We want a corded biscuit joiner for joiners and serious home woodworkers: it cuts the crescent slot for a glued beech biscuit in a board's edge. Our dealers sell the biscuits and blades but have no machine of ours to offer with them. Plan on 40,000 a year. It's a mid-price tool, so cost matters, but a slot in the wrong place loses the customer.

It takes the standard 100 x 22 x 4 mm blade, rated to 12,500 rpm; keep it above 9,500. Power is 230 V mains, at least 600 W, double insulated to IEC 62841-1. Quick depth settings: 8, 10 and 12.3 mm for biscuits 0, 10 and 20, 13 and 14.7 mm for the two special sizes, and one deep cut of at least 18 mm, each repeating within 0.3 mm. Laid flat on the bench, it must hit the middle of a 19 mm board. We also need slots up to 35 mm from the board's face, and mitres anywhere from 0 to 90 degrees. When the user lets go, the blade goes back at least 3 mm behind the front. Plunging should take no more than 45 N, wherever he pushes. It should stay switched on between cuts and stop with one press. Chips must be collected on the tool itself.

At most 3.1 kg without the cord. With chip collection off, it goes in our case, 440 x 180 x 160 mm inside. Expect 150 N from a heavy push, 100 N on the fence, 1.5 Nm when the blade binds, 12 Nm on the blade wrench and a 100 N yank on the cord. We're an ordinary power-tool maker: machining, casting, plastics, rubber, presswork, powder metal, forging, welding, heat treatment, plating, paint and sewing, in house or nearby, plus the usual motor, bearing and fastener suppliers.

# The design

Coordinates: x runs back from the fence plate's face, y is sideways from the centre, z is up from the sole.

**1. What the wood and the blade fix**

- The middle of a 19 mm board puts the blade's mid-plane at z = 9.5.
- I choose 20 mm for the deep cut. The blade rests 4 mm behind x = 0 and a rubber pad stands 0.1 mm proud, so the stroke is 4 + 0.1 + 20 = 24.1 mm.
- Anything that lets the blade wander during that stroke spoils the slot, so the guide matters most.

**2. A motor that lies down**

An upright motor on the blade's own axis needs no gears, but the motor unit is 195 mm long and the case is 160 mm high. At the motor's 32,000 rpm the blade would also run far above its rating. I lay the motor flat and turn the drive with bevel gears of 12 and 35 teeth: 32,000 x 12/35 = 10,970 rpm.

The gears are module 1, moulded from metal powder in 16MnCr5, case-hardened and ground in the bore. At 1.5 Nm the crown's teeth carry about 1.5/0.015 = 100 N. Straight teeth come out of the mould finished. Spiral ones would run quieter but need cutting and lapping. Shims under both gears set the mesh.

**3. A straight plunge**

A swinging arm is cheap. With a 100 mm arm, though, the stroke turns the body 14 degrees in the hand and moves the slot 3 mm sideways, or 0.7 mm if the travel is centred. I use two hardened 10 mm rods, 74 mm apart, with four PTFE-lined bushes whose centres are 62 mm apart lengthwise.

- Under 150 N at the handle, 98 mm above the rods, each rod takes about 150 x 98/62/2 = 119 N. Over the free 95 mm that is at most 119 x 95/4/98 = 29 MPa.
- Two tension springs pull back with 22 N at rest and 36 N at full depth.
- With bush friction of 0.1 the push is 36/(1 - 0.2h/62), h being the hand's height above the rods: 40 N on the barrel, 53 N on the handle.

**4. Depth by steps**

A threaded collar gives any depth, but the user must read it each time. A six-step zinc dial meets a trim screw on the carriage, and a sprung ball holds the chosen step. One adjustment corrects all six depths.

**5. A base split through the blade**

Base and sole meet at z = 9.5, the blade's mid-plane. Each casting then carries half of the 5 mm mouth as an open notch, and removing the sole gives access to the blade. Both are die-cast A380: glass-filled nylon is roughly a tenth as stiff, and the base ties rods, hinge and depth stop together.

**6. One fence for height, one plate for angle**

- The angle plate turns on two 4 mm pins. A slotted quadrant stops it at 0 and 90 degrees, and a ball marks 0, 45 and 90. Its lower edges are chamfered to swing clear of the base.
- An M6 bolt clamps the quadrant at 40 mm radius. The 100 N load at the fence's front edge, 60 mm from the pivot, needs 150 N there. At friction 0.15 that is 1,000 N of clamping, or about 35 N on the lever.
- The height fence climbs 40 mm on a dovetail rail. A fence slid by hand tends to cock, so a pinion drives it on a rack beside the rail. A shoe on the far edge locks it.

**7. Changing the blade**

A 5 mm pin drops into a pocket of the crown gear, 9.3 mm off the axis. A 12 Nm wrench puts 1,290 N on it. Bending at the guide is 1,290 x 3.5/12.3 = 370 MPa, which suits a case-hardened pin. The crown is pressed on the spindle with 0.04 mm of interference, good for about 40 Nm at friction 0.12.

**8. Mains, air and chips**

The motor housing is flame-retardant glass-filled nylon and forms part of the insulation. The armature shaft is insulated, and a washer keeps the commutator 8 mm from the rear bearing. A fan draws air in at the tail, over brushes and windings, and out at the gear housing. The thumb slider moves a momentary switch through a link. Its nose hooks into a notch, and a press on its tail releases it. The cord guard stands out 39.5 mm, five cord diameters. Chips leave through a nozzle, about 18 mm inside at its narrowest, into a cloth bag.

**Making it at 40,000 a year**

- *A380 die castings* (base, sole, carriage, gear housing, angle plate, fence, clamp shoe): draft, cored bosses, and 0.5 mm of stock on the main milled faces. Bearing seats and rails are machined.
- *Zinc die casting* (depth dial): steps used as cast.
- *Injection mouldings* (housings, handle, cap, levers, knob, slider, link, fan, nozzle and small parts): even walls and draft, with slides only for side openings.
- *Moulded rubber*: cord guard, bearing bush, bag collar.
- *Sintered steel*: blade flange and nut, height pinion.
- *Turned, cold-formed or ground steel*: spindle; lock pin and clamp bolts; guide rods.
- *Sheet, wire and cloth*: retainer, scales and the front's rubber pad; springs; bag.
- *Bought*: wound field, armature, brushes, switch, capacitor, bearings, bushes, blade, screws, cord with plug, zip.

**Order of assembly**

1. Carriage: bushes, trim screw, bearing, circlip, spindle, shim, crown gear, clip.
2. Rotor: fan, retainer, front bearing, shim, pinion and nut; then insulating washer, rear bearing and rubber bush.
3. Motor housing: link, slider, link spring, field, baffle.
4. Gear housing: needle bearing, lock pin and button, then rotor. The retainer's screws pass through two holes in the fan. Add the motor housing, brushes, switch, capacitor, cord (first threaded through rear cover and guard), clamp, guard and rear cover.
5. Glue the pad, cut from 2.5 mm sheet, into the base and grind it to stand 0.2 mm ahead of the base's front. Screw the carriage under the gear housing and hang the springs on it. Set it on the base, push in the rods, hook the springs, fit the rear cap and dial.
6. Flange, blade, nut, sole.
7. Angle detent, plate, pins and lock; fence, pinion, knob and shoe.
8. Handle, nozzle, bag. Set the depth at a normal push and test the insulation.

**Check against the brief**

- Blade 100 x 22 x 4: met. Speed: not shown. The nominal 10,970 rpm lies between 9,500 and 12,500, but a universal motor slows in the cut, and its 32,000 rpm isn't tied to a load yet. The supplier's speed curve must settle both ends; measure the no-load speed against 12,500.
- Power: met, 700 W at 230 V.
- Double insulation: to be tested, with the motor's temperature.
- Six depths, deepest 20 mm: met. Repeat within 0.3 mm: to be tested, with the pad's grip. Under a 19 mm board the pad can yield back to the base's front, which lies 0.1 mm behind x = 0: 0.1 + 0.1 = 0.2 mm. Rubber sheet alone varies by about 0.2 mm, which would make it 0.4 mm, so the pad is ground to height on the base. That leaves 0.1 mm for the grinding, the dial and the guide. Standing 0.4 mm proud, it could yield 0.5 mm and miss by 0.2 mm. The trim screw is set at a normal push.
- Middle of a 19 mm board: met, 9.5 mm.
- 35 mm from the face: met, 40 mm.
- 0 to 90 degrees: missed, until it is safe. The plate reaches every angle, but with the plate tilted, the height fence meets the spinning teeth unless it is raised 20 mm at 30 degrees, 30 at 60, 40 at 90, and even at 40 its foot leaves a board only 30 mm of the plate. Mitres are cut on the plate alone, with the fence slid off its top, and the manual must say so. A catch must also hold the plate upright while the fence is on.
- Blade 3 mm behind the front: met, 3.9 mm.
- Plunge force of 45 N anywhere: missed. The barrel takes 40 N, the handle 53 N. The high handle clears the gear housing, and that height loads the bushes. Compact ball bushes, 17 mm across and 26 long, must replace the plain ones: in the carriage's 70 mm their centres come 44 mm apart, and at friction 0.02 the handle takes 36/(1 - 0.04 x 98/44) = 40 N. That leaves 5 N for the drag of their dust seals, still to be measured; they cost more and want more room in carriage and base.
- Stays on, stops with one press: met in the layout; hook wear to be tested.
- Chips collected on the tool: bag fitted; filling to be tested.
- Mass: not shown. Rated 2.5 kg; my estimate with bag and plug is nearer 2.8 kg. That is too close to 3.1 kg for a guess, and the ball bushes and catch add to it: the pieces' masses must be summed.
- Case: met, about 391 x 155 x 139 mm with guard, fence and levers.
- 150 N push, 100 N on the fence, 1.5 Nm, 12 Nm and the cord pull: to be tested.
- Cost: not costed.

Two weak spots remain. Straight teeth at 20 m/s will be loud, and their life needs a bench run. The fence has 0.04 mm of play on its rail: over 120 mm it can lie 0.16 mm askew when low, and about 0.25 mm at full rise, where only 19 mm of the jaw is engaged. The rail and the jaw must both grow taller, as a longer jaw alone gains nothing at full rise, unless trials prove that the shoe pulls the jaw flat against the rail.

**A fence in the blade's way, a stiff plunge**

The model that follows has neither the catch nor the ball bushes. Both hold up its release: the fence because teeth can strike metal, the plunge because the brief sets its limit. Two things have to be worked out: a catch that holds at every height of the fence and lets go once the fence is off, and a carriage, rods and base with room for the bushes.

design.py (build123d, millimetres) builds the pieces and their assembly, and ends with product, the parts list, where each made piece names the folder of its shop programs. Its other words: bodies: what moves as one, the first standing still; joins: how the copies of a body hold; joints: a tree, each at 0 in the pose drawn; after: joints that move first; holds_by: the pair that keeps a setting, or hand, or load; lifted: off the floor for this move; stops: copies that meet at the end of a range; loops: pins that close a linkage; couples: gears, screws, belts and cables; followers: pushed along until they touch; springs: their two ends; cables: drawn only; order: each copy with the way it comes from, and how far; show: about six seconds of the product at work; comes_out: pulls right out; along: threaded on before the wire is fixed; yearly: how many are made in a year; spec: the ratings, loads, sizes and flows of such a product; tolerances: datums, sizes and fits that matter, by piece. Part 1 of 3:

FILE: design.py
"""Corded biscuit joiner, 700 W, with angle fence and dust bag."""
import math
from bisect import bisect
from functools import cache
from itertools import accumulate

from build123d import *


# Base and slide: x = 0 is the angle plate's face, z = 0 the sole
DRAFT, WALL, STOCK = 1.5, 2.5, 0.5
BLADE_Z, DECK_Z, CHAMBER_Z, HOOD_Z, FACE_X = 9.5, 15.5, 13, 19, 0.1
BASE_L, BASE_Y, RECESS_Y, MOUTH_Y = 127, 58.8, 55.5, 45
BLADE_D, BLADE_BORE, KERF, BLADE_T = 100, 22, 4, 3  # standard 100 x 22 x 4 blade
PAD_L, PAD_W, PAD_T, PAD_Z, PAD_PROUD = 80, 4, 2, 15.5, 0.1  # the rubber meets the wood first
DEPTHS = (20, 8, 10, 12.3, 13, 14.7)  # maximum, biscuits 0, 10 and 20, S, D
SPINDLE_X, AXIS_Z = 54, 59
STROKE = SPINDLE_X - BLADE_D / 2 + PAD_PROUD + max(DEPTHS)
WAIST_D, WAIST_Z, SHUTTER_X, SHUTTER_Y = 10, (18.4, 22), (STROKE + FACE_X + 0.1, 88.5), 9  # the spindle's slot in the hood is covered
ROD_Y, ROD_Z, ROD_D, ROD_X, ROD_L, ROD_LEAD = 37, 31, 10, 13, 112, 1.2
BUSH_D, BUSH_L, LUG_X = 12, 8, (47, 109)
SPRING_X, SPRING_Y, SPRING_Z, SPRING_D, SPRING_WIRE = (49.5, 120.5), 19.5, 25.7, 7.5, 0.8
SPRING_COILS, SPRING_REACH = 48, 7  # a spring is drawn from peg to eye; its two hooks reach so much further, round them
PORT, PORT_D, PORT_Z, DUCT_Z, KEY_W, KEY_Z = (100, 64), 23, 22, 36, 3, 18
COVER_SCREWS = [(x, s * y) for x, y in ((8.5, 52.5), (116, 47)) for s in (-1, 1)]
CAP_X, CAP_END, CAP_Y, CAP_SCREW_Y, CAP_SCREW_Z, POST_END, RIB_X = 102.5, 133.5, 48, 10, 20.5, 123, 110
CARRIAGE_Y, SKIRT_Z, CARRIAGE_Z, TAIL_X = 46, 22, 43, LUG_X[1] + BUSH_L
DIAL_X, DIAL_Y, DIAL_Z, DIAL_R, DIAL_T, STEP_R = 21.2, 42, 57.5, 10.5, 2.8, 7.5
TRIM_X, TRIM_Z, TRIM_LUG_X = DIAL_X + DIAL_T + STROKE, DIAL_Z - STEP_R, 65.7
BALL_D, DETENT_D, DETENT_L, BALL_BACK, DETENT_DEPTH = 4, 3.2, 5.2, 1.2, 7.7  # a sprung ball drops into a hole

# Fence
PIVOT, PLATE_T, PLATE_Y, PLATE_Z, HINGE_Y = (4, 23.5), 8, 58, (19.5, 88), 48
FRONT_CHAMFER, BACK_CHAMFER = 0.8, 2  # the plate's lower edges swing clear of the base
QUAD_Y, QUAD_T, QUAD_R, SLOT_R, CLAMP_ANGLE = 56, 3.6, 54, 40, 18
DETENT_R, DETENT_ANGLE, STOP_ANGLES = 50, 15, (0, 45, 90)  # the holes lie under the scale
SCALE_R, SCALE_T, SCALE_SEAT, RULE_T, RULE_Z = (46.5, 53.3), 0.5, 0.3, 0.3, 57
FENCE_L, FENCE_Y, FENCE_Z, FENCE_BACK, FENCE_T, FENCE_RISE = 56, 65, 59, -0.02, 5, 40
DOVETAIL_Y, JAW_Z, INDEX_Y = 59, 29, 36
RAIL_Y, RAIL_LEAN, RAIL_T, LAND_X, RAIL_PLAY = (-58.3, -52), 30, 5.5, 1.5, 0.02  # the rail that carries the rack guides the fence
KNOB_Y, KNOB_Z, KNOB_X, KNOB_TEETH, KNOB_SHIFT = -45, 39, -12.2, 9, 0.3
JOURNAL_D, COLLAR_X, KEEPER_X, KEEPER_Z, KNOB_FLAT, KNOB_SCREW_Z = 11.5, -7, -8.5, 48.8, 2.2, 3.2
LOCK_X, LOCK_Z, LOCK_Y, LOCK_SPAN, SHOE_Y = -15, 41, 49.5, (27, 52.5), 65.5
LEVER_T, WASHER_T, HEX_AF, FLANGE_D, FLANGE_T = 11.6, 1.6, 10, 13, 1.2

# Gear head
PINION_TEETH, CROWN_TEETH, BEVEL_SHIFT, TOE = 12, 35, 0.35, 0.7
CROWN_BORE, PINION_BORE, PINION_HEEL = 9.96, 5.01, -18  # both ground; the crown is pressed on the spindle
SHIM_T = 0.2  # under each gear; picked from 0.1 to 0.3 to set the mesh
SEAT_Z, REGISTER_D, JOINT_X, PILOT_R, PILOT_L = 45, 39, 100, 26.17, 3
HEAD_SCREWS = [(SPINDLE_X + x, y) for x in (-14.5, 14.5) for y in (-19, 19)]
CORNERS, CORNER_X = [(s * y, z) for y, z in ((21, -21), (20.5, 23.5)) for s in (-1, 1)], 90
FRONT_BEARING_X, NEEDLE_Z, NEEDLE_SEAT, WEB_Z = 79, 61, 9.98, (49.5, 53.5)  # HK0606 in light metal: 10 R6
RETAINER_SCREWS, RETAINER_SEAT = [(14.5, 9.5), (-14.5, -9.5)], 42.6
WALL_POCKETS = [(-1, [(13.2, 5), (19.5, 5.5), (16, 11.5), (9.8, 11)]), (1, [(13.2, 2), (16.2, 2), (19, 6), (12.6, 6)])]
PIN_R, PIN_ANGLE, PIN_Z, PIN_TRAVEL, PIN_SEAT_Z, PIN_HEAD_Z = 9.3, 55, 54.3, 3, 66, 72.3
PIN_D, PIN_STEM_D, PIN_GUIDE_Z, PIN_STEP_Z = 5, 4, 55.9, 63.5
NEEDLE_BOSS_D, PIN_CORE = 15.4, (7.7, 14.5)
PIN_BLOCK = [(0, 0), (7.6, 0), (8, 4, 3), (13, 6.4, 2), (14, 15), (2, 20), (-3, 6)]  # about the spindle; it clears the pinion and its nut
HANDLE_X, HANDLE_Y, HANDLE_LEAN, GRIP_Z, GRIP_Y = 79, 32.5, 7, 71, 56
HANDLE_KEY_W, HANDLE_KEY_T, HANDLE_FLOOR = 8, 3, 2.4  # keeps the handle from turning on its screws

# Motor unit: z = 0 on the motor's axis. Rows: x, y0, y1, z0, z1, fullness, widest line
SEAM_X, END_X, BORE_R = 191, 295, (26.2, 25.35)
FIELD_X, FIELD_R, FIELD_FLAT, BRUSH_X, REAR_BEARING_X = (126, 176), 25, 21, 204.5, 219
FIELD_SCREWS, COMMUTATOR_X, BAFFLE_T = [(16.8, -12.6), (-16.8, 12.6)], (196, 211), 1.8
SLIDER_X, SLIDER_Y, SLIDER_TRAVEL, STEM_X, TONGUE = (121, 142), -28.2, 6, 131.5, 6
OVERTRAVEL, BARB_Z = 0.6, -5.35  # the switch's own ends stop the slider
ROCK, ROCK_Z, HOOK_L, HOOK_W = 4.5, -4.1, 2.2, 7  # the slider's nose rocks in and hooks on
LINK_Y, LINK_T, LINK_SPRING_X, LINK_SPRING_D, LINK_SPRING_L = -21.3, 2, 197, 5, 15
SWITCH_X, TOGGLE_X, CLAMP_X, CORD_Z, TAIL_SCREW_Z, TRAY_Z = (231, 257), 247, 274, 4.5, -9.5, -7.5
CORD_D, CORD_GAP, CORD_CLAMP_T, FAN_X, FAN_HUB = 7.8, 6.2, 3.5, 89.5, 5.5
GUARD_L = 46  # stands out five diameters of the cord
GEARBOX = [(32.6, -21.5, 21.5, 40, 68, 5, 44), (60, -22.5, 22.5, 40, 70.8, 5, 44), (72, -24.5, 24.5, 40, 73, 5, 44), (81, -25.5, 25.5, 40, 74.5, 5, 44)]
SHOULDER = [(75, -22, 22, 37, 71, 2.6, 59), (82, -27, 27, 31, 82, 3.2, 59), (88, -29.3, 29.3, 29.5, 90.5, 3.7, 59), (93, -29.5, 29.5, 29.4, 92, 3.8, 59)]
FLANGE = [(CORNER_X + 2, -30, 30, 29, 93, 3.8, 59), (JOINT_X + STOCK, -30, 30, 29, 93.5, 3.8, 59)]
BARREL = [(JOINT_X, -30, 30, -30, 34, 3.8, 0), (112, -30, 30, -30, 33, 3.6, 0), (128, -29, 29, -28.7, 29, 2.35, 0), (150, -29, 29, -28.5, 28.5, 2.25, 0), (SEAM_X, -28.8, 28.8, -28.5, 28.5, 2.25, 0)]
TAIL = [BARREL[-1], (235, -28, 28, -27.6, 27.7, 2.3, 0), (263, -26.2, 26.2, -24.5, 26.4, 2.4, 0), (281, -23.4, 23.4, -21.2, 24.2, 2.6, 0), (END_X, -20, 20, -19, 21.5, 2.8, 0)]
# Bag: x, bottom, top, half thickness; without its folds
BAG = [(160, 21, 51, 15), (176, 21, 65, 16), (204, 21, 97, 19), (236, 23, 135, 23), (255, 26, 156, 26), (292, 30, 153, 28), (325, 35, 154, 23), (343, 48, 154, 13), (356, 84, 146, 5)]

CUT, KEEP = Mode.SUBTRACT, Mode.INTERSECT
SIDES = (-1, 1)
at_x, at_z = Plane.YZ.offset, Plane.XY.offset


def at_y(y):
    """The x-z plane at y; it faces the near side."""
    return Plane.XZ.offset(-y)


def polar(r, angle, centre=(0, 0)):
    return centre[0] + r * math.cos(math.radians(angle)), centre[1] + r * math.sin(math.radians(angle))


def rise(length, angle=DRAFT):
    return length * math.tan(math.radians(angle))


CLAMP = polar(SLOT_R, 90 - CLAMP_ANGLE, PIVOT)
DETENTS = [polar(DETENT_R, 90 - DETENT_ANGLE - a, PIVOT) for a in STOP_ANGLES]
LOCK_PIN = polar(PIN_R, PIN_ANGLE, (SPINDLE_X, 0))
MOTOR_AXIS = Plane((0, 0, AXIS_Z), z_dir=(1, 0, 0))
HANDLE_AT = Pos(HANDLE_X, 0, AXIS_Z) * Rot(0, HANDLE_LEAN, 0)


# Features
def rect(u0, u1, v0, v1):
    return [(u0, v0), (u1, v0), (u1, v1), (u0, v1)]


def mirrored(half):
    """An outline from its half at positive u."""
    return [*half, *[(-u, *rest) for u, *rest in reversed(half)]]


def outline(points, r=0):
    """A face from corners (u, v) or (u, v, radius)."""
    face = Face(Wire.make_polygon([p[:2] for p in points]))
    for u, v, radius in [(*p, r)[:3] for p in points]:
        if radius:
            face = face.fillet_2d(radius, [face.vertices().sort_by_distance((u, v, 0))[0]])
    return face


def prism(plane, shape, depth, draft=0, r=0):
    """An outline or face, extruded from the plane; it narrows by the draft."""
    face = outline(shape, r) if isinstance(shape, list) else shape.face()
    solid = Solid.extrude(face, (0, 0, depth))
    if draft:
        walls = [f for f in solid.faces() if abs(f.normal_at().Z) < 0.5]
        solid = solid.draft(walls, Plane((0, 0, 0), z_dir=(0, 0, depth)), draft)
    return solid.transform_shape(plane.reverse_transform)


def cone(plane, at, d, depth, draft=0):
    start = Plane(plane.from_local_coords(at), plane.x_dir, plane.z_dir * math.copysign(1, depth))
    return Solid.make_cone(d / 2, d / 2 - rise(abs(depth), draft), abs(depth), start) if draft else Solid.make_cylinder(d / 2, abs(depth), start)


def turned(profile, plane=Plane.XY):
    """A profile of (radius, height), revolved about the plane's normal."""
    return plane.location * Solid.revolve(Plane.XZ.location * outline(profile), 360, Axis.Z)


def pad(plane, shape, depth, draft=0, r=0, mode=Mode.ADD):
    add(prism(plane, shape, depth, draft, r), mode=mode)


def boss(plane, at, d, depth, draft=0, mode=Mode.ADD):
    add(cone(plane, at, d, depth, draft), mode=mode)


PITCH = {3: 0.5, 4: 0.7, 5: 0.8, 6: 1, 8: 1.25, 10: 1.25}


def hole(at, along, d, depth, **more):
    return {"at": at, "along": along, "d": d, "depth": depth, **more}


def tapped(at, along, size, length):
    return hole(at, along, size - PITCH[size], length + 1.6 * PITCH[size], tap=size, tap_depth=length, pitch=PITCH[size])


def drill(holes):
    """Drilled, reamed, tapped and countersunk holes."""
    for h in holes:
        plane, r, depth = Plane(h["at"], z_dir=h["along"]), h["d"] / 2, h["depth"]
        wide, long = (h["tap"] / 2, h["tap_depth"]) if "tap" in h else (h.get("ream", h["d"]) / 2, depth)
        add(turned([(0, 0), (r, 0), (r, depth), (0, depth + 0.6 * r)], plane), mode=CUT)
        if wide > r:
            boss(plane, (0, 0), 2 * wide, long, mode=CUT)
        if "countersink" in h:
            boss(plane, (0, 0), h["countersink"], h["countersink"] / 2 - 0.5, 45, CUT)


def flank(teeth, shift, radii, play):
    """Points (radius, half the tooth's angle) of a 20 degree involute, module 1."""
    involute = lambda r: math.tan(a := math.acos(min(1, teeth / 2 * math.cos(math.radians(20)) / r))) - a
    return [(r, math.degrees((math.pi / 2 + 2 * rise(shift, 20) - play) / teeth + involute(teeth / 2) - involute(r))) for r in radii]


def tooth_gap(teeth, shift, root, tip, play):
    """The room between two teeth, about +x."""
    radii = [root + (tip - root) * k / 4 for k in range(5)]
    a, b = ([(*polar(r, s * (180 / teeth - half)), 0) for r, half in flank(teeth, shift, radii, play)] for s in SIDES)
    return Face(Wire([Edge.make_spline(a), Edge.make_three_point_arc(a[-1], (tip, 0, 0), b[-1]), Edge.make_spline(b), Edge.make_line(b[0], a[0])]))


def section(x, y0, y1, z0, z1, n, mid, side=0):
    """A full oval across x; both halves lean in from the widest line, for draft."""
    y, half, edges = (y0 + y1) / 2, (y1 - y0) / 2, []
    for high in (z1 - mid, z0 - mid):
        lean, turns = rise(abs(high), 2), [k * math.pi / 400 for k in range(401)]
        lifts = [math.sin(t) ** (2 / n) if 0 < k < 400 else 0 for k, t in enumerate(turns)]
        fine = [Vector(x, y + (half - min(lean, 0.6 * half) * h) * math.copysign(abs(math.cos(t)) ** (2 / n), math.cos(t)), mid + high * h) for t, h in zip(turns, lifts)]
        run = [0, *accumulate((b - a).length for a, b in zip(fine, fine[1:]))]
        spots = [(bisect(run, s := run[-1] * k / 12) - 1, s) for k in range(1, 12)]
        points = [fine[0], *(fine[i] + (fine[i + 1] - fine[i]) * ((s - run[i]) / (run[i + 1] - run[i])) for i, s in spots), fine[-1]]
        ways = [Vector(0, -lean, way * high).normalized() * (run[-1] / 12) for way in (1, -1)]
        edges.append(Edge.make_spline(points, ways, parameters=list(range(13)), scale=False))
    return Wire([edges[side < 0], Edge.make_line((x, y0, mid), (x, y1, mid))] if side else edges)


def even(rows, count=22):
    """Rows at even steps, on curves through the given ones that never overshoot."""
    steps = [math.hypot(b[0] - a[0], max(abs(v - u) for u, v in zip(a[1:5], b[1:5]))) for a, b in zip(rows, rows[1:])]
    rates = [[(v - u) / h for u, v in zip(a, b)] for a, b, h in zip(rows, rows[1:], steps)]
    slopes = [rates[0], *([2 * p * q / (p + q) if p * q > 0 else 0 for p, q in zip(a, b)] for a, b in zip(rates, rates[1:])), rates[-1]]
    for i in range(count):
        s, k = i * sum(steps) / (count - 1), 0
        while k < len(steps) - 1 and s > steps[k]:
            s, k = s - steps[k], k + 1
        t, h = s / steps[k], steps[k]
        yield [(1 + 2 * t) * (1 - t) ** 2 * a + t * (1 - t) ** 2 * h * p + t * t * (3 - 2 * t) * b + t * t * (t - 1) * h * q for a, b, p, q in zip(rows[k], rows[k + 1], slopes[k], slopes[k + 1])]


def body(rows, count=22, side=0):
    return Solid.make_loft([section(*r, side) for r in even(rows, count)])


def inset(row, wall, x=None):
    return (x or row[0], row[1] + wall, row[2] - wall, row[3] + wall, row[4] - wall, *row[5:])


def creases(rows, long_end, short_end):
    """Cutters for the styling lines; they run from the seam and fade out at their ends."""
    for angle, deep, end in ((47, 1, long_end), (21, 0.45, short_end), (-21, 0.45, short_end), (-47, 1, long_end)):
        along = [r for r in even(rows, 60) if abs(r[0] - SEAM_X) < abs(end - SEAM_X)]
        (c, h), out = (abs(v) for v in polar(1, angle)), math.copysign(1, angle)
        for s in SIDES:
            wires = []
            for x, _, half, z0, z1, n, _ in (along[round(k * (len(along) - 1) / 7)] for k in range(8)):
                high, sink = z1 if angle > 0 else z0, min(deep, (0.07 if end > SEAM_X else 0.2) * abs(x - end) - 0.4)
                y, z = (half - rise(abs(high), 2) * h ** (2 / n) - sink) * c ** (2 / n), (high - out * sink) * h ** (2 / n)
                x += math.copysign(abs(x - SEAM_X) < 0.1, SEAM_X - end)
                wires.append(Wire.make_polygon([(x, s * y, z), (x, s * (y + 6), z + out * 0.6), (x, s * (y - 0.3), z + out * 6)]))
            yield Solid.make_loft(wires)


# Base
PARTING_Z, CAST_X = BLADE_Z - STOCK, FACE_X - STOCK
SOLE = [(CAST_X, -BASE_Y), (15.5, -BASE_Y), (18, -RECESS_Y), (61, -RECESS_Y), (63, -BASE_Y), (BASE_L, -BASE_Y, 3), (BASE_L, BASE_Y, 3), (115.5, BASE_Y, 2), (115.5, 79.5, 14), (88, 79.5, 14), (60, BASE_Y, 20), (CAST_X, BASE_Y)]
CHAMBER = [(3.3, -47, 1), (11, -48, 2), (15, -52.7, 2), (107, -52.7, 52), (107, 38, 6), (112.5, 58, 6), (112.5, 76.5, 11), (89, 76.5, 11), (59, 52.7, 20), (15, 52.7, 2), (11, 48, 2), (3.3, 47, 1)]
HEEL = [(66, -55.6), (110, -55.6), (110, -41), (123, -41), (123, 41), (112, 41), (110.5, -8), (102, -33), (86, -46.5)]
BASE_HOLES = [
    *[hole((POST_END + 0.3, s * ROD_Y, ROD_Z), (-1, 0, 0), ROD_D - 0.15, POST_END - ROD_X - 3, ream=ROD_D + 0.03) for s in SIDES],
    *[hole((PIVOT[0], s * PLATE_Y, PIVOT[1]), (0, -s, 0), 3.8, 11.5, ream=4.04) for s in SIDES],
    *[hole((POST_END + 0.1, s * SPRING_Y, SPRING_Z - 2.5), (-1, 0, 0), 2.5, 3.5) for s in SIDES],  # eyes of the return springs
    *[tapped((x, y, BLADE_Z), (0, 0, 1), 4, 7.7) for x, y in COVER_SCREWS],
    *[tapped((POST_END + 0.1, s * CAP_SCREW_Y, CAP_SCREW_Z), (-1, 0, 0), 4, 11) for s in SIDES],
    tapped((CLAMP[0], -QUAD_Y, CLAMP[1]), (0, 1, 0), 6, 14.5),
    tapped((DIAL_X - 0.2, DIAL_Y, DIAL_Z), (-1, 0, 0), 5, 12),
    hole((DETENTS[0][0], -QUAD_Y, DETENTS[0][1]), (0, 1, 0), BALL_D + 0.2, DETENT_DEPTH),
    hole((DIAL_X - 0.2, DIAL_Y, TRIM_Z), (-1, 0, 0), BALL_D + 0.2, DETENT_DEPTH - 0.2)]


def post_cores():  # the front posts are hollow; the rods end against their front walls
    seam, front = at_z(PARTING_Z), ROD_X - rise(ROD_Z + ROD_D / 2 - PARTING_Z, 1)
    return [prism(seam, rect(front, 17.6, s * 31, s * 47.6), 27.8, 1, 0.8) for s in SIDES] + [cone(seam, at, 3.1, 9.3, 1) for at in COVER_SCREWS]


def cheek_cores():
    return [prism(at_y(-QUAD_Y), [(14, 17), (37, 17), (29, 54), (14, 54)], -4.5, 3, 2), cone(at_y(-QUAD_Y), CLAMP, 4.6, -13.5, 2), cone(at_y(-QUAD_Y), DETENTS[0], 3.5, -7, 2)]


def dial_cores():
    return [cone(at_x(DIAL_X), (DIAL_Y, z), 3.5, -7, 2) for z in (DIAL_Z, TRIM_Z)] + [prism(at_x(DIAL_X + 1), rect(DIAL_Y - 2.4, DIAL_Y + 2.4, 39.8, 45.6), -8.5, 2, 1)]

@cache
def base_casting():
    seam, deck = at_z(PARTING_Z), at_z(DECK_Z)
    with BuildPart() as p:
        pad(seam, SOLE, DECK_Z - PARTING_Z, DRAFT)
        pad(at_x(55), [(-BASE_Y - 1, 11.5), (-BASE_Y + 3.2, 15.7), (-BASE_Y - 1, 15.7)], 80, mode=CUT)  # chamfered rim
        pad(at_y(60), [(BASE_L + 1, 11.5), (BASE_L - 3.2, 15.7), (BASE_L + 1, 15.7)], 120, mode=CUT)
        pad(seam, rect(CAST_X, 4.5, -50, 50), 8.5, DRAFT)  # front wall
        pad(deck, rect(10.5, 74, -21, 21), HOOD_Z + 2.3 - DECK_Z, 10, 8)  # hood over the inner flange
        for s in SIDES:
            pad(seam, rect(CAST_X, 15.5, s * (HINGE_Y - 0.2), s * BASE_Y), 9, DRAFT)
            lug = prism(at_z(18), rect(0.55, 7.5, s * (HINGE_Y + 0.15), s * PLATE_Y), 9, DRAFT)  # hinge lug
            add(lug & prism(at_y(60), [(0.5, 17), (7.5, 17), (7.5, 26.9, 3.4), (0.5, 26.9, 3.4)], 120))
            pad(deck, rect(6, 14, s * 49, s * 55.7), 6, DRAFT)
            pad(deck, rect(10.2, 22.3, s * 28.8, s * 50), 23.5, 1, 1.5)  # rod posts
            post = prism(deck, rect(TAIL_X - rise(SKIRT_Z - DECK_Z, 1), POST_END + 0.3, s * 29, s * 45.1), 23, 1, 1.5)  # stops the carriage
            add(post - prism(at_x(114), [(s * 42, 39), (s * 46, 33), (s * 46, 39)], 11))
            pad(deck, rect(SPRING_X[1] - 0.1, POST_END + 0.1, s * (CAP_SCREW_Y + 2), s * (SPRING_Y + 4.5)), 12, 1, 0.8)  # takes the spring's hook
            pad(deck, rect(108.5, POST_END + 0.1, s * (CAP_SCREW_Y - 3.7), s * (CAP_SCREW_Y + 3.7)), 8.8, DRAFT, 1)
            rib = prism(deck, rect(RIB_X, 123.7, s * 45.7, s * 50.7), 14, DRAFT) + prism(deck, rect(TAIL_X + 0.4, 123.2, s * 43, s * 48), 14, DRAFT)
            add(rib - prism(at_y(60), [(RIB_X, 29.6), (128, 18), (128, 30)], 120))
        for at in COVER_SCREWS[2:]:
            boss(deck, at, 6.4, 5, DRAFT)  # closes the rear cover screws' holes
        add(Solid.make_loft([Wire.make_polygon([(x, y, z) for x, y in rect(x0, x1, 0.02 - QUAD_Y, y1)]) for x0, x1, y1, z in ((10.2, 42, -48, 14), (11.5, 29, -49.2, 79))], True))  # clamp cheek
        pad(deck, rect(9.3, 13.6, -55, -42), 61, 1)
        pad(deck, rect(10.4, 22.1, -52, -42.9), 64, 1)  # takes the clamp bolt's thread and the detent
        pad(at_y(-40), [(9, 79.3), (31, 73.5), (31, 81), (9, 81)], 20, mode=CUT)
        pad(at_y(-40), [polar(r, 90 - CLAMP_ANGLE + a, PIVOT) for r, a in ((QUAD_R, 0), (57, -1.4), (57, 1.4))], 17, mode=CUT)  # index, above the quadrant's rim
        pad(deck, rect(10.4, 22.2, DIAL_Y - 5, DIAL_Y + 5), 48, 1, 1.5)  # dial post
        pad(at_x(DIAL_X - 0.2), rect(30, 55, 45, 70), 5, mode=CUT)
        boss(deck, PORT, PORT_D + 5.6, PORT_Z - DECK_Z, DRAFT)
        pad(seam, CHAMBER, CHAMBER_Z - PARTING_Z, 3, mode=CUT)
        add(post_cores() + cheek_cores() + dial_cores(), mode=CUT)
        pad(at_z(CHAMBER_Z), rect(13, 71.5, -18.5, 18.5), HOOD_Z - CHAMBER_Z, 10, 6, CUT)
        slot = WAIST_D / 2 + 0.6
        pad(at_z(HOOD_Z - 1), rect(SPINDLE_X - STROKE - slot, SPINDLE_X + slot, -slot, slot), 4, 3, slot - 0.1, CUT)
        boss(at_z(HOOD_Z - 1), (SPINDLE_X, 0), 16.5, 4, 3, CUT)  # lets the spindle's collar in
        boss(at_z(PORT_Z), PORT, PORT_D, CHAMBER_Z - PORT_Z, DRAFT, CUT)
        pad(at_z(KEY_Z - 0.2), rect(PORT[0], PORT[0] + 14.6, PORT[1] - KEY_W / 2 - 0.05, PORT[1] + KEY_W / 2 + 0.05), 6, -1, mode=CUT)  # keys the nozzle
        pad(seam, rect(-1, 5, -MOUTH_Y, MOUTH_Y), WALL + STOCK, 3, mode=CUT)
        pad(at_z(PAD_Z + PAD_W / 2 + 0.5), rect(-1, PAD_T - PAD_PROUD + 0.08, -PAD_L / 2 - 0.3, PAD_L / 2 + 0.3), -PAD_W - 0.5, 1, mode=CUT)  # seat of the pad
    return p.part


def make_base():
    with BuildPart() as p:
        add(base_casting())
        pad(at_z(BLADE_Z), rect(FACE_X, 130, -90, 90), 90, mode=KEEP)  # seam and front are milled
        drill(BASE_HOLES)
    return p.part


COVER_HOLES = [hole((x, y, 0), (0, 0, 1), 4.5, 11, countersink=9.2) for x, y in COVER_SCREWS]


def cover_pins():
    return [cone(at_z(BLADE_Z + STOCK), at, 4.1, -BLADE_Z - 2 * STOCK, 1) for at in COVER_SCREWS]


def cover_casting():
    top = BLADE_Z + STOCK
    with BuildPart() as p:
        pad(at_z(top), SOLE, -top - STOCK, DRAFT)
        pad(at_z(top), CHAMBER, WALL - top, 3, mode=CUT)
        pad(at_z(top), HEEL, WALL - top, 3, 2, CUT)
        pad(at_z(top), rect(-1, 5, -MOUTH_Y, MOUTH_Y), -WALL - STOCK, 3, mode=CUT)
        add(cover_pins(), mode=CUT)
        for s in SIDES:
            boss(at_z(top), (121.3, s * 53.1), 5, WALL - top, 3, CUT)  # cores the corner
    return p.part


def make_blade_cover():
    with BuildPart() as p:
        add(cover_casting())
        pad(Plane.XY, rect(FACE_X, 130, -90, 90), BLADE_Z, mode=KEEP)  # sole, seam and front are milled
        drill(COVER_HOLES)
    return p.part


def make_pad():
    with BuildPart() as p:
        with BuildSketch():
            RectangleRounded(PAD_L, PAD_W, 1)
        extrude(amount=PAD_T)
    return p.part


ROD = [(ROD_D / 2 - 0.45, 0), (ROD_D / 2, ROD_LEAD), (ROD_D / 2, ROD_L - ROD_LEAD), (ROD_D / 2 - 0.45, ROD_L)]


def make_guide_rod():
    with BuildPart() as p:
        add(turned([(0, 0), *ROD, (0, ROD_L)]))
    return p.part


def cap_room():
    return prism(at_x(CAP_X - 1), mirrored([(CAP_Y - 2, 0), (CAP_Y - 2, 35.7), (39.9, 44.6)]), CAP_END - CAP_X - 1.2, 0.6)


def cap_foot():
    """What is cut from the cap's sides to follow the base's ribs."""
    return prism(at_y(60), [(100, 37), (RIB_X, 30.4), (127.5, 19.2), (128, 8), (100, 8)], 120)


def make_rear_cap():
    front, back = at_x(CAP_X), at_x(CAP_END - 2.2)
    with BuildPart() as p:
        pad(front, mirrored([(CAP_Y + 0.2, 9, 1.2), (CAP_Y + 0.2, 36.3, 1.2), (41.1, 46.8, 1.2)]), CAP_END - CAP_X, 0.6)
        fillet(p.faces().sort_by(Axis.X)[-1].edges(), 0.6)
        add([cap_room(), cap_foot()], mode=CUT)
        pad(at_x(CAP_END + 1), mirrored([(31.5, 50), (30, 36, 8), (21, 27, 8)]), -34, 0.6, mode=CUT)  # saddle under the barrel
        for s in SIDES:
            boss(back, (s * ROD_Y, ROD_Z), 7.4, ROD_X + ROD_L + 0.2 - CAP_END + 2.2, 1)  # keeps the rod in
            boss(at_x(ROD_X + ROD_L), (s * ROD_Y, ROD_Z), 4.4, CAP_END - 2.2 - ROD_X - ROD_L, 1, CUT)
            boss(back, (s * CAP_SCREW_Y, CAP_SCREW_Z), 8.6, POST_END + 0.1 - CAP_END + 2.2, 1)
            boss(at_x(POST_END), (s * CAP_SCREW_Y, CAP_SCREW_Z), 4.8, 11, 0.6, CUT)
    return p.part


# Carriage
BEARING_Z, CIRCLIP_D, CIRCLIP_T = SEAT_Z - 8, 29.4, 1.2  # bearing 6001, circlip DIN 472
CARRIAGE_HOLES = [*[hole((TAIL_X, s * ROD_Y, ROD_Z), (-1, 0, 0), BUSH_D - 0.15, TAIL_X - LUG_X[0] + 1, ream=BUSH_D, countersink=BUSH_D + 1.4) for s in SIDES],
                  tapped((TRIM_LUG_X, DIAL_Y, TRIM_Z), (-1, 0, 0), 4, 7.5)]
BUSH_LEADS = [hole((LUG_X[0], s * ROD_Y, ROD_Z), (1, 0, 0), BUSH_D - 0.15, 1, countersink=BUSH_D + 1.4) for s in SIDES]


def carriage_rooms():  # for the screws, rods and springs
    skirt, tall = at_z(SKIRT_Z), CARRIAGE_Z - SKIRT_Z - 3
    rooms = [prism(skirt, rect(35.2, 77.5, -24.5, 24.5), tall, 2, 4.5)]
    for s in SIDES:
        for x0, x1, y in ((LUG_X[0] + BUSH_L, 77.5, 27.5), (70, 99, 31.4)):
            rooms.append(prism(skirt, rect(x0, x1, s * y, s * 43.9), tall, DRAFT) - prism(at_x(30), [(s * 44.5, 34.2), (s * 38.5, 40.5), (s * 44.5, 40.5)], 90))
        rooms.append(prism(skirt, rect(96, LUG_X[1], s * 31.6, s * 42.6), 13.5, DRAFT))
        rooms.append(prism(skirt, rect(71, 82, s * (SPRING_Y - 4.7), s * (SPRING_Y + 4.7)), 8.5, 3))
    return rooms


@cache
def carriage_casting():
    skirt, tall, centre, step = at_z(SKIRT_Z), CARRIAGE_Z - SKIRT_Z, (SPINDLE_X, 0), CAP_X - 1
    plan = [(x, y, r) for y, x, r in mirrored([(27, 33, 8), (27, LUG_X[0], 1), (CARRIAGE_Y, LUG_X[0], 0), (CARRIAGE_Y, step, 0), (29.3, step, 0), (29.3, 80, 3)])]
    with BuildPart() as p:
        pad(skirt, plan, tall, DRAFT)
        pad(at_x(20), mirrored([(CARRIAGE_Y + 0.1, SKIRT_Z - 1), (CARRIAGE_Y - 0.4, CARRIAGE_Z, 8)]), 100, mode=KEEP)
        for s in SIDES:  # the rear bushes lie under the cap
            add(prism(skirt, rect(step - 2, TAIL_X, s * 28.7, s * 45.4), 17.3, DRAFT) - prism(at_x(90), [(s * 45.6, 34.8), (s * 42, 39.6), (s * 45.6, 39.6)], 40))
        pad(skirt, rect(*SHUTTER_X, -SHUTTER_Y, SHUTTER_Y), WALL, 3, 2)  # a tongue at each end covers the slot in the hood
        add(carriage_rooms(), mode=CUT)
        for s in SIDES:  # pegs for the springs; the hood keeps the hooks on
            peg = SPRING_X[0] - 2.2
            boss(at_z(CARRIAGE_Z - 3), (peg, s * SPRING_Y), 5, 3 - tall, 2)
            pad(at_z(CARRIAGE_Z - 3), rect(peg - 1.4, peg + 1.4, s * 14, s * 26), -8, 2)
        pad(at_z(CARRIAGE_Z - 1), rect(33.6, 79.2, -25, 25), SEAT_Z + STOCK - CARRIAGE_Z + 1, DRAFT, 8)
        add(turned([(0, SEAT_Z), (REGISTER_D / 2 + 0.4, SEAT_Z), (REGISTER_D / 2 + 0.35, SEAT_Z + 1.7), (REGISTER_D / 2 - 0.45, SEAT_Z + 2.5), (0, SEAT_Z + 2.5)], Plane((*centre, 0))))  # register, with a lead-in
        boss(at_z(40.5), centre, 33.2, -6, 2)
        boss(at_z(SEAT_Z + 2.5), centre, 27.2, BEARING_Z + STOCK - SEAT_Z - 2.5, 2, CUT)
        boss(at_z(SEAT_Z + 2.5), centre, 29, -1.5, 40, CUT)  # lead-in of the bearing
        boss(at_z(38), centre, 23, -5, 3, CUT)
        add(prism(at_z(36), rect(60.9, TRIM_LUG_X + 0.2, DIAL_Y - 4, DIAL_Y + 3.5), 18, 1, 1) - prism(at_x(30), [(44.5, 35.5), (39, 41), (30, 41), (30, 35.5)], 90))  # trim lug
    return p.part


def make_carriage():
    centre = (SPINDLE_X, 0)
    with BuildPart() as p:
        add(carriage_casting())
        add(turned(rect(REGISTER_D / 2 - 0.005, 35, SEAT_Z, 50), Plane((SPINDLE_X, 0, 0))), mode=CUT)
        boss(at_z(BEARING_Z), centre, 28, 12, mode=CUT)
        boss(at_z(SEAT_Z), centre, CIRCLIP_D, CIRCLIP_T + 0.1, mode=CUT)
        drill([hole((x, y, SEAT_Z), (0, 0, -1), 4.5, 6) for x, y in HEAD_SCREWS] + CARRIAGE_HOLES + BUSH_LEADS)
    return p.part


# Gear head
HEAD_TAPS = [tapped((x, y, SEAT_Z), (0, 0, 1), 4, 8.2) for x, y in HEAD_SCREWS]
RETAINER_TAPS = [tapped((FRONT_BEARING_X + 7, y, AXIS_Z + z), (-1, 0, 0), 3, 7.4) for y, z in RETAINER_SCREWS]
HANDLE_TAPS = [tapped((HANDLE_X, s * HANDLE_Y, AXIS_Z), (0, -s, 0), 8, 12.4) for s in SIDES]


def gear_room():  # packed with stiff grease; its machined joint has no gasket
    z = SEAT_Z - STOCK
    room = turned([(0, z), (19.1, z), (18.5, 59, 4), (14, 66, 2), (0, 66)], Plane((SPINDLE_X, 0, 0)))
    return room + prism(at_z(z), rect(62, 76, -14.5, 14.5), 22.8, 2, 3)


def seat_cores():  # the near one leaves a wall beside the retainer's screw
    seat = at_z(SEAT_Z - STOCK)
    return [prism(seat, rect(72.6, 80.6, s * y, s * 27.4), 8.6, 2, 1.5) for s, y in zip(SIDES, (17, 16))] + [cone(seat, (x, y), 3.1, 14.5 if x > SPINDLE_X else 9.5, 1) for x, y in HEAD_SCREWS]


def handle_core(s):
    """The screw's hole and the groove for the handle's key."""
    groove = prism(at_y(s * HANDLE_Y), rect(-HANDLE_KEY_W / 2 - 0.13, HANDLE_KEY_W / 2 + 0.13, -10, 13), s * (HANDLE_KEY_T + 0.2), DRAFT)
    return HANDLE_AT * (groove + cone(at_y(s * HANDLE_Y), (0, 0), 6.2, s * 14, 2))


def pin_guide():  # a cored block between the needle bearing's boss and the wall; both reach down to the crown gear
    foot, tall = Plane((SPINDLE_X, 0, PIN_GUIDE_Z)), 68 - PIN_GUIDE_Z
    cores = [cone(foot, (0, 0), 11, NEEDLE_Z - PIN_GUIDE_Z, 2), cone(foot, PIN_CORE, 4.6, 8, 3)]
    return cone(foot, (0, 0), NEEDLE_BOSS_D, tall, -2) + prism(foot, PIN_BLOCK, tall, -2) - cores


def fan_rooms():
    x = FRONT_BEARING_X + 7
    room = turned([(0, 74), (8.8, 74), (9, 79.5), (10.3, 79.5), (10.6, x - 0.9), (11.9, x + STOCK), (21.5, x + STOCK), (23.7, 90), (24.2, 104), (0, 104)], MOTOR_AXIS)
    above = prism(at_x(104), rect(-14, 14, 73, 90), -26, 2, 4) - prism(at_y(30), [(77, 69), (91, 88.5), (91, 95), (70, 95), (70, 69)], 60)
    beside = [prism(at_x(x + 1), [(s * y, AXIS_Z + z) for y, z in shape], -10, 3, 0.8) for s, shape in WALL_POCKETS]
    pins = [cone(at_x(x + 1), (y, AXIS_Z + z), 2.3, -9, 1) for y, z in RETAINER_SCREWS] + [cone(at_x(JOINT_X + STOCK), (s * 25.1, AXIS_Z + z), 3.8, -8.5, 2) for s in SIDES for z in (15.3, -14.3)]
    return [room + above + prism(at_x(104), rect(-14.5, 14.5, 32, 45), -20, 2, 4), *beside, *pins]


def vents():
    slots = [(-12.5, 12.5, 84.8), (-13, 13, 80), (-13.3, -6.5, 75.2), (6.5, 13.3, 75.2)]
    under = [prism(at_x(92), rect(-11, 11, z, z + 3.6), -11.5, 1, 1) for z in (34.5, 40)]
    return [prism(at_x(92), rect(y0, y1, z - 0.2, z + 2.8), -17 if z > 76 else -14.5, 1, 1) for y0, y1, z in slots] + under


@cache
def gear_housing_casting():
    z, (nose, *rest) = SEAT_Z - STOCK, GEARBOX
    round_nose = [(nose[0] + 21.5 * (1 - math.sqrt(1 - f * f)), nose[1] * f, nose[2] * f, 40, 44 + 26 * (1 - 0.75 * (1 - f) ** 1.6), 4.5, 44) for f in (0.12, 0.25, 0.4, 0.55, 0.7, 0.82, 0.92, 0.98)]
    with BuildPart() as p:
        add(body(round_nose + rest))
        add([body(SHOULDER, 12), body(FLANGE, 2)])
        pad(at_y(40), [(20, 20), (81.6, 20), (81, z), (20, z)], 80, mode=CUT)
        pad(at_z(z), rect(44, 80, -25.8, 25.8), 8.5, 2, 9)
        flanks = [(x, y, r) for y, x, r in mirrored([(15.5, 38.5, 5), (22.1, 45, 8), (23.4, 60, 40), (25.4, 76, 0)])]
        crease = prism(at_z(z), flanks, 17.5, 2)
        add([crease, prism(at_z(z + 17.5), Pos(0, 0, -z - 17.5) * crease.faces().sort_by(Axis.Z)[-1], 3.4, 50)])  # shoulder along each flank
        for x, y in HEAD_SCREWS:
            pad(at_z(z), rect(x - 4.5, x + 4.5, math.copysign(12, y), math.copysign(23.5, y)), 12.5, 2, 4)
        for s in SIDES:
            pad(at_y(s * HANDLE_Y), [(70.5, z), (86.2, z), (86.8, AXIS_Z), (86.6, 69, 4.5), (71.4, 69, 4.5)], s * 13)
        for y, dz in CORNERS:
            s, t = math.copysign(1, y), math.copysign(1, dz)
            pad(at_z(AXIS_Z + dz + t * 14), rect(70, CORNER_X + 0.3, y - s * 4.6, s * 40), -t * 18.2, 1, mode=CUT)  # seat of a screw
        end = JOINT_X + PILOT_L
        add(turned([(0, JOINT_X), (PILOT_R + STOCK, JOINT_X), (PILOT_R + 0.4, end - 0.9), (PILOT_R - 0.5, end), (0, end)], MOTOR_AXIS))  # spigot, with a lead-in
        add(turned([(0, 50), (14, 50), (13.6, 66), (10.9, 71.5, 4), (10.2, 77.5, 1), (0, 77.5)], Plane((*LOCK_PIN, 0))) - prism(at_y(40), [(40, 72.5), (75, 78), (40, 78)], 80))  # collar
        add(gear_room() - pin_guide(), mode=CUT)
        boss(at_z(PIN_GUIDE_Z), LOCK_PIN, PIN_D - 0.6, PIN_STEP_Z - 0.5 - PIN_GUIDE_Z, 2, CUT)
        boss(at_z(NEEDLE_Z), (SPINDLE_X, 0), 9.2, 6, 3, CUT)
        boss(at_z(NEEDLE_Z), (SPINDLE_X, 0), 10.6, 1.5, 30, CUT)  # lead-in of the needle bearing
        boss(at_z(80), LOCK_PIN, 16.2, PIN_HEAD_Z - PIN_TRAVEL - 80, 3, CUT)
        boss(at_z(70), LOCK_PIN, 6.7, PIN_SEAT_Z - 70, 3, CUT)
        add([*fan_rooms(), *vents(), *seat_cores(), handle_core(-1), handle_core(1)], mode=CUT)
        for y, dz in CORNERS:
            boss(at_x(JOINT_X + STOCK), (y, AXIS_Z + dz), 4.9, -11.5, DRAFT, CUT)
    return p.part


def make_gear_housing():
    with BuildPart() as p:
        add(gear_housing_casting())
        pad(at_z(SEAT_Z), rect(20, 80.5, -40, 40), -2, mode=CUT)
        boss(at_z(SEAT_Z), (SPINDLE_X, 0), REGISTER_D, 3, mode=CUT)
        boss(at_z(NEEDLE_Z), (SPINDLE_X, 0), NEEDLE_SEAT, 6.3, mode=CUT)  # needle bearing HK0606
        boss(at_x(FRONT_BEARING_X), (0, AXIS_Z), 22, 7, mode=CUT)  # bearing 608, a push fit that its retainer clamps
        boss(at_x(FRONT_BEARING_X + 7), (0, AXIS_Z), RETAINER_SEAT, 2, mode=CUT)
        add(turned(rect(PILOT_R, 42, JOINT_X, JOINT_X + 4), MOTOR_AXIS), mode=CUT)
        boss(at_z(PIN_GUIDE_Z), LOCK_PIN, PIN_D + 0.1, PIN_STEP_Z - PIN_GUIDE_Z, mode=CUT)
        boss(at_z(PIN_STEP_Z), LOCK_PIN, PIN_STEM_D + 0.1, 5, mode=CUT)
        drill(HEAD_TAPS + RETAINER_TAPS + HANDLE_TAPS)
    return p.part


def bevel_gaps(teeth, mate, shift, phase=0):
    """Tooth gaps that taper to the cone's apex at the origin; the gear lies below it."""
    angle = math.atan2(teeth, mate)
    pitch_r = teeth / 2 / math.cos(angle)
    gap = tooth_gap(2 * pitch_r, shift, pitch_r + shift - 1.25, pitch_r + shift + 1.3, 0.08)
    heel = Plane((0, 0, -math.hypot(teeth, mate) / 2 / math.cos(angle)), (math.cos(angle), 0, math.sin(angle)), (-math.sin(angle), 0, math.cos(angle))).location * gap
    ends = [heel.outer_wire().transform_geometry(Matrix([[k, 0, 0, 0], [0, k, 0, 0], [0, 0, k, 0]])) for k in (TOE - 0.08, 1.12)]
    cutter = Solid.make_loft(ends, True)
    return [cutter.rotate(Axis.Z, 360 * (k + phase) / teeth) for k in range(teeth)]

def flatted(d, flat):
    """A round with one flat, at that distance from its middle."""
    return Face(Wire.make_circle(d / 2)) & outline(rect(-d, flat, -d, d))


PINION_BACK = SPINDLE_X - FRONT_BEARING_X + SHIM_T


def make_bevel_pinion(bore=PINION_BORE):  # the round bore centres it, the flatted one drives it
    toe = -12.3
    with BuildPart() as p:
        add(turned([(0, PINION_BACK), (5.2, PINION_BACK), (5.4, PINION_HEEL), (7.25, PINION_HEEL), (7.2, -17.05), (5.2, toe), (0, toe)]))
        add([g & prism(at_z(PINION_HEEL), rect(-9, 9, -9, 9), 9) for g in bevel_gaps(PINION_TEETH, CROWN_TEETH, BEVEL_SHIFT, 0.5)], mode=CUT)
        pad(at_z(PINION_HEEL), flatted(5.06, 2.03), 7, mode=CUT)
        boss(at_z(PINION_HEEL), (0, 0), bore, -7, mode=CUT)
        boss(at_z(PINION_BACK), (0, 0), 5.7, 0.6, 45, CUT)
    return p.part


def make_crown_gear(bore=CROWN_BORE):
    hub, back, web = (z - AXIS_Z for z in (SEAT_Z + SHIM_T, *WEB_Z))
    with BuildPart() as p:
        add(turned([(bore / 2, hub + 0.5), (bore / 2 + 0.4, hub), (8.4, hub), (8.6, back), (17.75, back), (17.65, -5.37), (13, -3.95), (12.25, -4.7), (12.2, web), (bore / 2, web)]))  # the toes are chamfered to pass the pinion's nut
        add(bevel_gaps(CROWN_TEETH, PINION_TEETH, -BEVEL_SHIFT), mode=CUT)
        for k in range(3):
            boss(at_z(web), polar(PIN_R, PIN_ANGLE + 120 * k), PIN_D + 0.4, -2.7, 1, CUT)  # pockets for the lock pin
    return p.part


FLATS_Z, FLATS_AF, THREAD_END, GROOVE_D, GROOVE_Z = (16, WAIST_Z[0]), 12, 14.1, 9.2, (53.55, 54.5)
INNER_T, INNER_STEPS, NUT_T, NUT_L, NECK_D = 7, (3, 5), 4.5, 10, 13.6
SPINDLE = [(0, 3.2), (4.2, 3.2), (5, 4), (5, FLATS_Z[0]), (7.5, FLATS_Z[0]), (7.5, BEARING_Z), (6, BEARING_Z), (6, SEAT_Z - 1), (5.6, SEAT_Z - 0.5), (5, SEAT_Z - 0.5), (5, GROOVE_Z[0]), (GROOVE_D / 2, GROOVE_Z[0]), (GROOVE_D / 2, GROOVE_Z[1]), (5, GROOVE_Z[1]), (5, 56.2), (4.6, 56.6), (4, 56.6), (4, NEEDLE_Z - 0.4), (3, NEEDLE_Z - 0.4), (3, 66.3), (2.5, 66.8), (0, 66.8)]


def make_spindle():  # M10 x 1.25 end
    with BuildPart() as p:
        add(turned(SPINDLE))
        add(turned(rect(WAIST_D / 2, 8, *WAIST_Z)), mode=CUT)
        for s in SIDES:
            pad(at_z(FLATS_Z[0]), rect(-9, 9, s * FLATS_AF / 2, s * 9), FLATS_Z[1] - FLATS_Z[0], mode=CUT)
    return p.part


def flange_pocket():
    return Face(Wire.make_circle(7.7)) & outline(rect(-9, 9, -FLATS_AF / 2 - 0.05, FLATS_AF / 2 + 0.05))


def make_inner_flange():  # z = 0 on the blade
    with BuildPart() as p:
        add(turned([(5.03, -2.6), (BLADE_BORE / 2 - 0.02, -2.6), (BLADE_BORE / 2 - 0.02, 0), (15, 0), (15, INNER_T), (5.03, INNER_T)]))
        boss(at_z(INNER_STEPS[0]), (0, 0), NECK_D + 0.6, -6, mode=CUT)  # takes the nut's neck
        pad(at_z(INNER_STEPS[1]), flange_pocket(), 2, mode=CUT)
    return p.part


NUT_THREAD = tapped((0, 0, 0), (0, 0, 1), 10, NUT_L + 3)


def nut_blank():
    with BuildPart() as p:
        add(turned([(4.25, 0), (15, 0), (15, NUT_T), (NECK_D / 2, NUT_T), (NECK_D / 2, NUT_L), (4.25, NUT_L)]))
        for s in SIDES:
            boss(Plane.XY, (s * 10, 0), 4.2, NUT_T, mode=CUT)  # for a 20 mm pin wrench
    return p.part


def make_flange_nut():
    with BuildPart() as p:
        add(nut_blank())
        drill([NUT_THREAD])
    return p.part


def make_blade():
    r = BLADE_D / 2
    with BuildPart() as p:
        pad(at_z(-BLADE_T / 2), [polar(v, a - 60 * k) for k in range(6) for v, a in ((40, 52), (45, 40), (47.5, 25), (r - 1, 4), (43, 5), (40, 1))], BLADE_T)
        for k in range(6):  # carbide tips, with rake and clearance
            pad(at_z(-KERF / 2), [polar(v, a - 60 * k) for v, a in ((r, 0.5), (r - 0.8, 4.2), (44, 5.2), (44, 2))], KERF)
        boss(at_z(-3), (0, 0), BLADE_BORE, 6, mode=CUT)
    return p.part


PIN_HEAD_L, PIN_STEP = 4.5, PIN_STEP_Z - PIN_Z
PIN_L = PIN_HEAD_Z - PIN_Z + PIN_HEAD_L
PIN = [(0, 0), (PIN_D / 2 - 0.3, 0), (PIN_D / 2, 0.3), (PIN_D / 2, PIN_STEP), (PIN_STEM_D / 2, PIN_STEP), (PIN_STEM_D / 2, PIN_L - 0.3), (PIN_STEM_D / 2 - 0.3, PIN_L), (0, PIN_L)]


def make_lock_pin():  # its stem is knurled for the button
    with BuildPart() as p:
        add(turned(PIN))
    return p.part


def make_lock_button():
    with BuildPart() as p:
        add(turned([(0, PIN_HEAD_L), (PIN_STEM_D / 2 - 0.04, PIN_HEAD_L), (PIN_STEM_D / 2 - 0.04, 0), (3.9, 0), (4, 3.9), (5.7, 3.7), (5.8, 0), (7.3, 0), (7.15, 5.5, 1.2), (0, 6)]))
    return p.part


RETAINER = [(-20.2, -9), (-14.6, -15.5), (6, -14), (20.2, 9), (14.6, 15.5), (-6, 14)]


def make_retainer():
    with BuildPart() as p:
        pad(Plane.XY, RETAINER, 1.5, r=4)
        for at, d in [((0, 0), 17), *[(at, 3.4) for at in RETAINER_SCREWS]]:
            boss(Plane.XY, at, d, 1.5, mode=CUT)
    return p.part


def handle_pockets(s):
    """What the side cores form: the hollow grip, the ribbed leg and the screw's seat."""
    side = at_y(s * (GRIP_Y + 1))
    grip = Solid.make_loft([Wire([Edge.make_ellipse(a, b, Plane((0, s * y, GRIP_Z), (1, 0, 0), (0, 1, 0)))]) for a, b, y in ((13.4, 7.4, GRIP_Y + 1), (12.5, 6.5, 1.2))], True)
    floor = prism(at_x(-30), [(0, 0), (s * 35.5, 0), (s * 35.5, 10.5), (s * 52.3, 32.5, 10), (s * 52.3, 70), (0, 70)], 60)
    front, rear = [(-12.6, 64), (-1.2, 60), (1.3, 34, 8), (-1, 12), (-6.2, 10), (-8.6, 34, 8)], [(1.2, 60), (13.2, 64), (15.4, 36, 8), (6.8, 16, 6), (6.6, 10.3), (1.2, 12), (3.7, 34, 8)]
    ribs = [prism(side, shape, s * 24, 0.7, 0.8) - floor for shape in (front, rear)]
    return [grip, *ribs, cone(side, (0, 0), 17, s * (GRIP_Y + 1 - HANDLE_Y - HANDLE_FLOOR), 1), cone(at_y(s * 37), (0, 0), 8.6, s * 9, 0.6)]


@cache
def make_handle():
    """Upright about its screws; the parting is x = 0."""
    leg = [(GRIP_Y, 84), (GRIP_Y, 31, 12), (40.4, 11, 8), (40.4, -14), (HANDLE_Y, -14), (HANDLE_Y, 12, 6), (49.3, 34, 10), (49.3, 84)]
    with BuildSketch(Plane.XZ) as side:
        Circle(10.3)
        add(outline([(-10, 0), (10, 0), (8.8, 14, 6), (18, 33, 12), (15.2, GRIP_Z), (-15.2, GRIP_Z), (-11, 34, 20), (-8.2, 12, 10)]))
    grip = prism(at_y(60), Pos(0, GRIP_Z) * Face(Wire.make_ellipse(15.5, 9.6)), 120)
    with BuildPart() as p:
        for way in SIDES:
            for s in SIDES:
                pad(Plane.YZ, [(s * y, *rest) for y, *rest in leg], way * 22, 1)
        extrude(side.sketch, 60, both=True, mode=KEEP)
        add([grip & prism(Plane.YZ, rect(-GRIP_Y, GRIP_Y, 55, 90), way * 22, 1) for way in SIDES])
        for s in SIDES:
            for way in SIDES:
                pad(Plane.YZ, rect(s * (HANDLE_Y - HANDLE_KEY_T), s * (HANDLE_Y + 1), -9.3, 10), way * HANDLE_KEY_W / 2, 1)
            add(handle_pockets(s), mode=CUT)
    return p.part


# Motor unit
ALONG = Plane.YZ
WALL_X, TUBE_END, TRAY_END, TOWER_Z = 194.5, REAR_BEARING_X + 10.5, 288.5, 20.5
SPIGOT = [inset(TAIL[0], 2.5, SEAM_X - 1), inset(TAIL[0], 2.7, 197)]
TRAY = [(x, y) for y, x in mirrored([(19.5, TUBE_END - 2.3), (19.5, 264), (14, 270), (14, TRAY_END)])]
CAPACITOR_X = (235, 253)
SWITCH_SCREW, CLAMP_SCREWS = (SWITCH_X[1] + 5, -9), [(CLAMP_X, s * 8) for s in SIDES]


def motor_room():
    return turned([(0, JOINT_X - 1), (BORE_R[0], JOINT_X - 1), (BORE_R[1], 187.5), (23.8, 189), (23.6, WALL_X), (13.6, WALL_X), (13.2, REAR_BEARING_X - 2), (11, REAR_BEARING_X - 0.5), (11, TUBE_END - 3), (0, TUBE_END - 3)], ALONG)


def wall_openings():  # for air, leads and the link
    window = [(7.8, 15.2), (15.2, 7.8), (20.4, 7.8), (20.4, 11), (12, 19.6), (7.8, 19.6)]
    air = [prism(at_x(WALL_X - 1), [(s * y, s * z) for y, z in window], 6, 1, 1.2) for s in SIDES]
    return air + [prism(at_x(186), rect(-23.8, -20.9, -4.4, 4.4), 13, 0.5)]


def slider_seat():
    """The recess, the stem's slot, and the notch in which the slider hooks on."""
    side, ahead, tip = at_y(-32), SLIDER_TRAVEL + OVERTRAVEL, SLIDER_X[0] - TONGUE - SLIDER_TRAVEL
    notch = prism(at_y(SLIDER_Y), rect(tip - 0.7, tip + HOOK_L + OVERTRAVEL, -HOOK_W / 2 - 0.3, HOOK_W / 2 + 0.3), -1.3, 0.5)  # the hook drops in before the switch's end
    recess = prism(side, rect(tip - 1, SLIDER_X[1] + OVERTRAVEL + 0.4, -8, 8), -32 - SLIDER_Y, 2, 1.5)
    return recess + notch + prism(side, rect(STEM_X - 3.1 - ahead, STEM_X + 3.1 + OVERTRAVEL, -2.7, 2.7), -8, 0.7)


def spoke(x, at, wide, long, reach=31):
    """A rib along the motor, from a point out to the wall."""
    turn = Rot(math.degrees(math.atan2(at[1], at[0])), 0, 0)
    return turn * prism(at_x(x), rect(math.hypot(*at), reach, -wide / 2, wide / 2), long, -0.3)
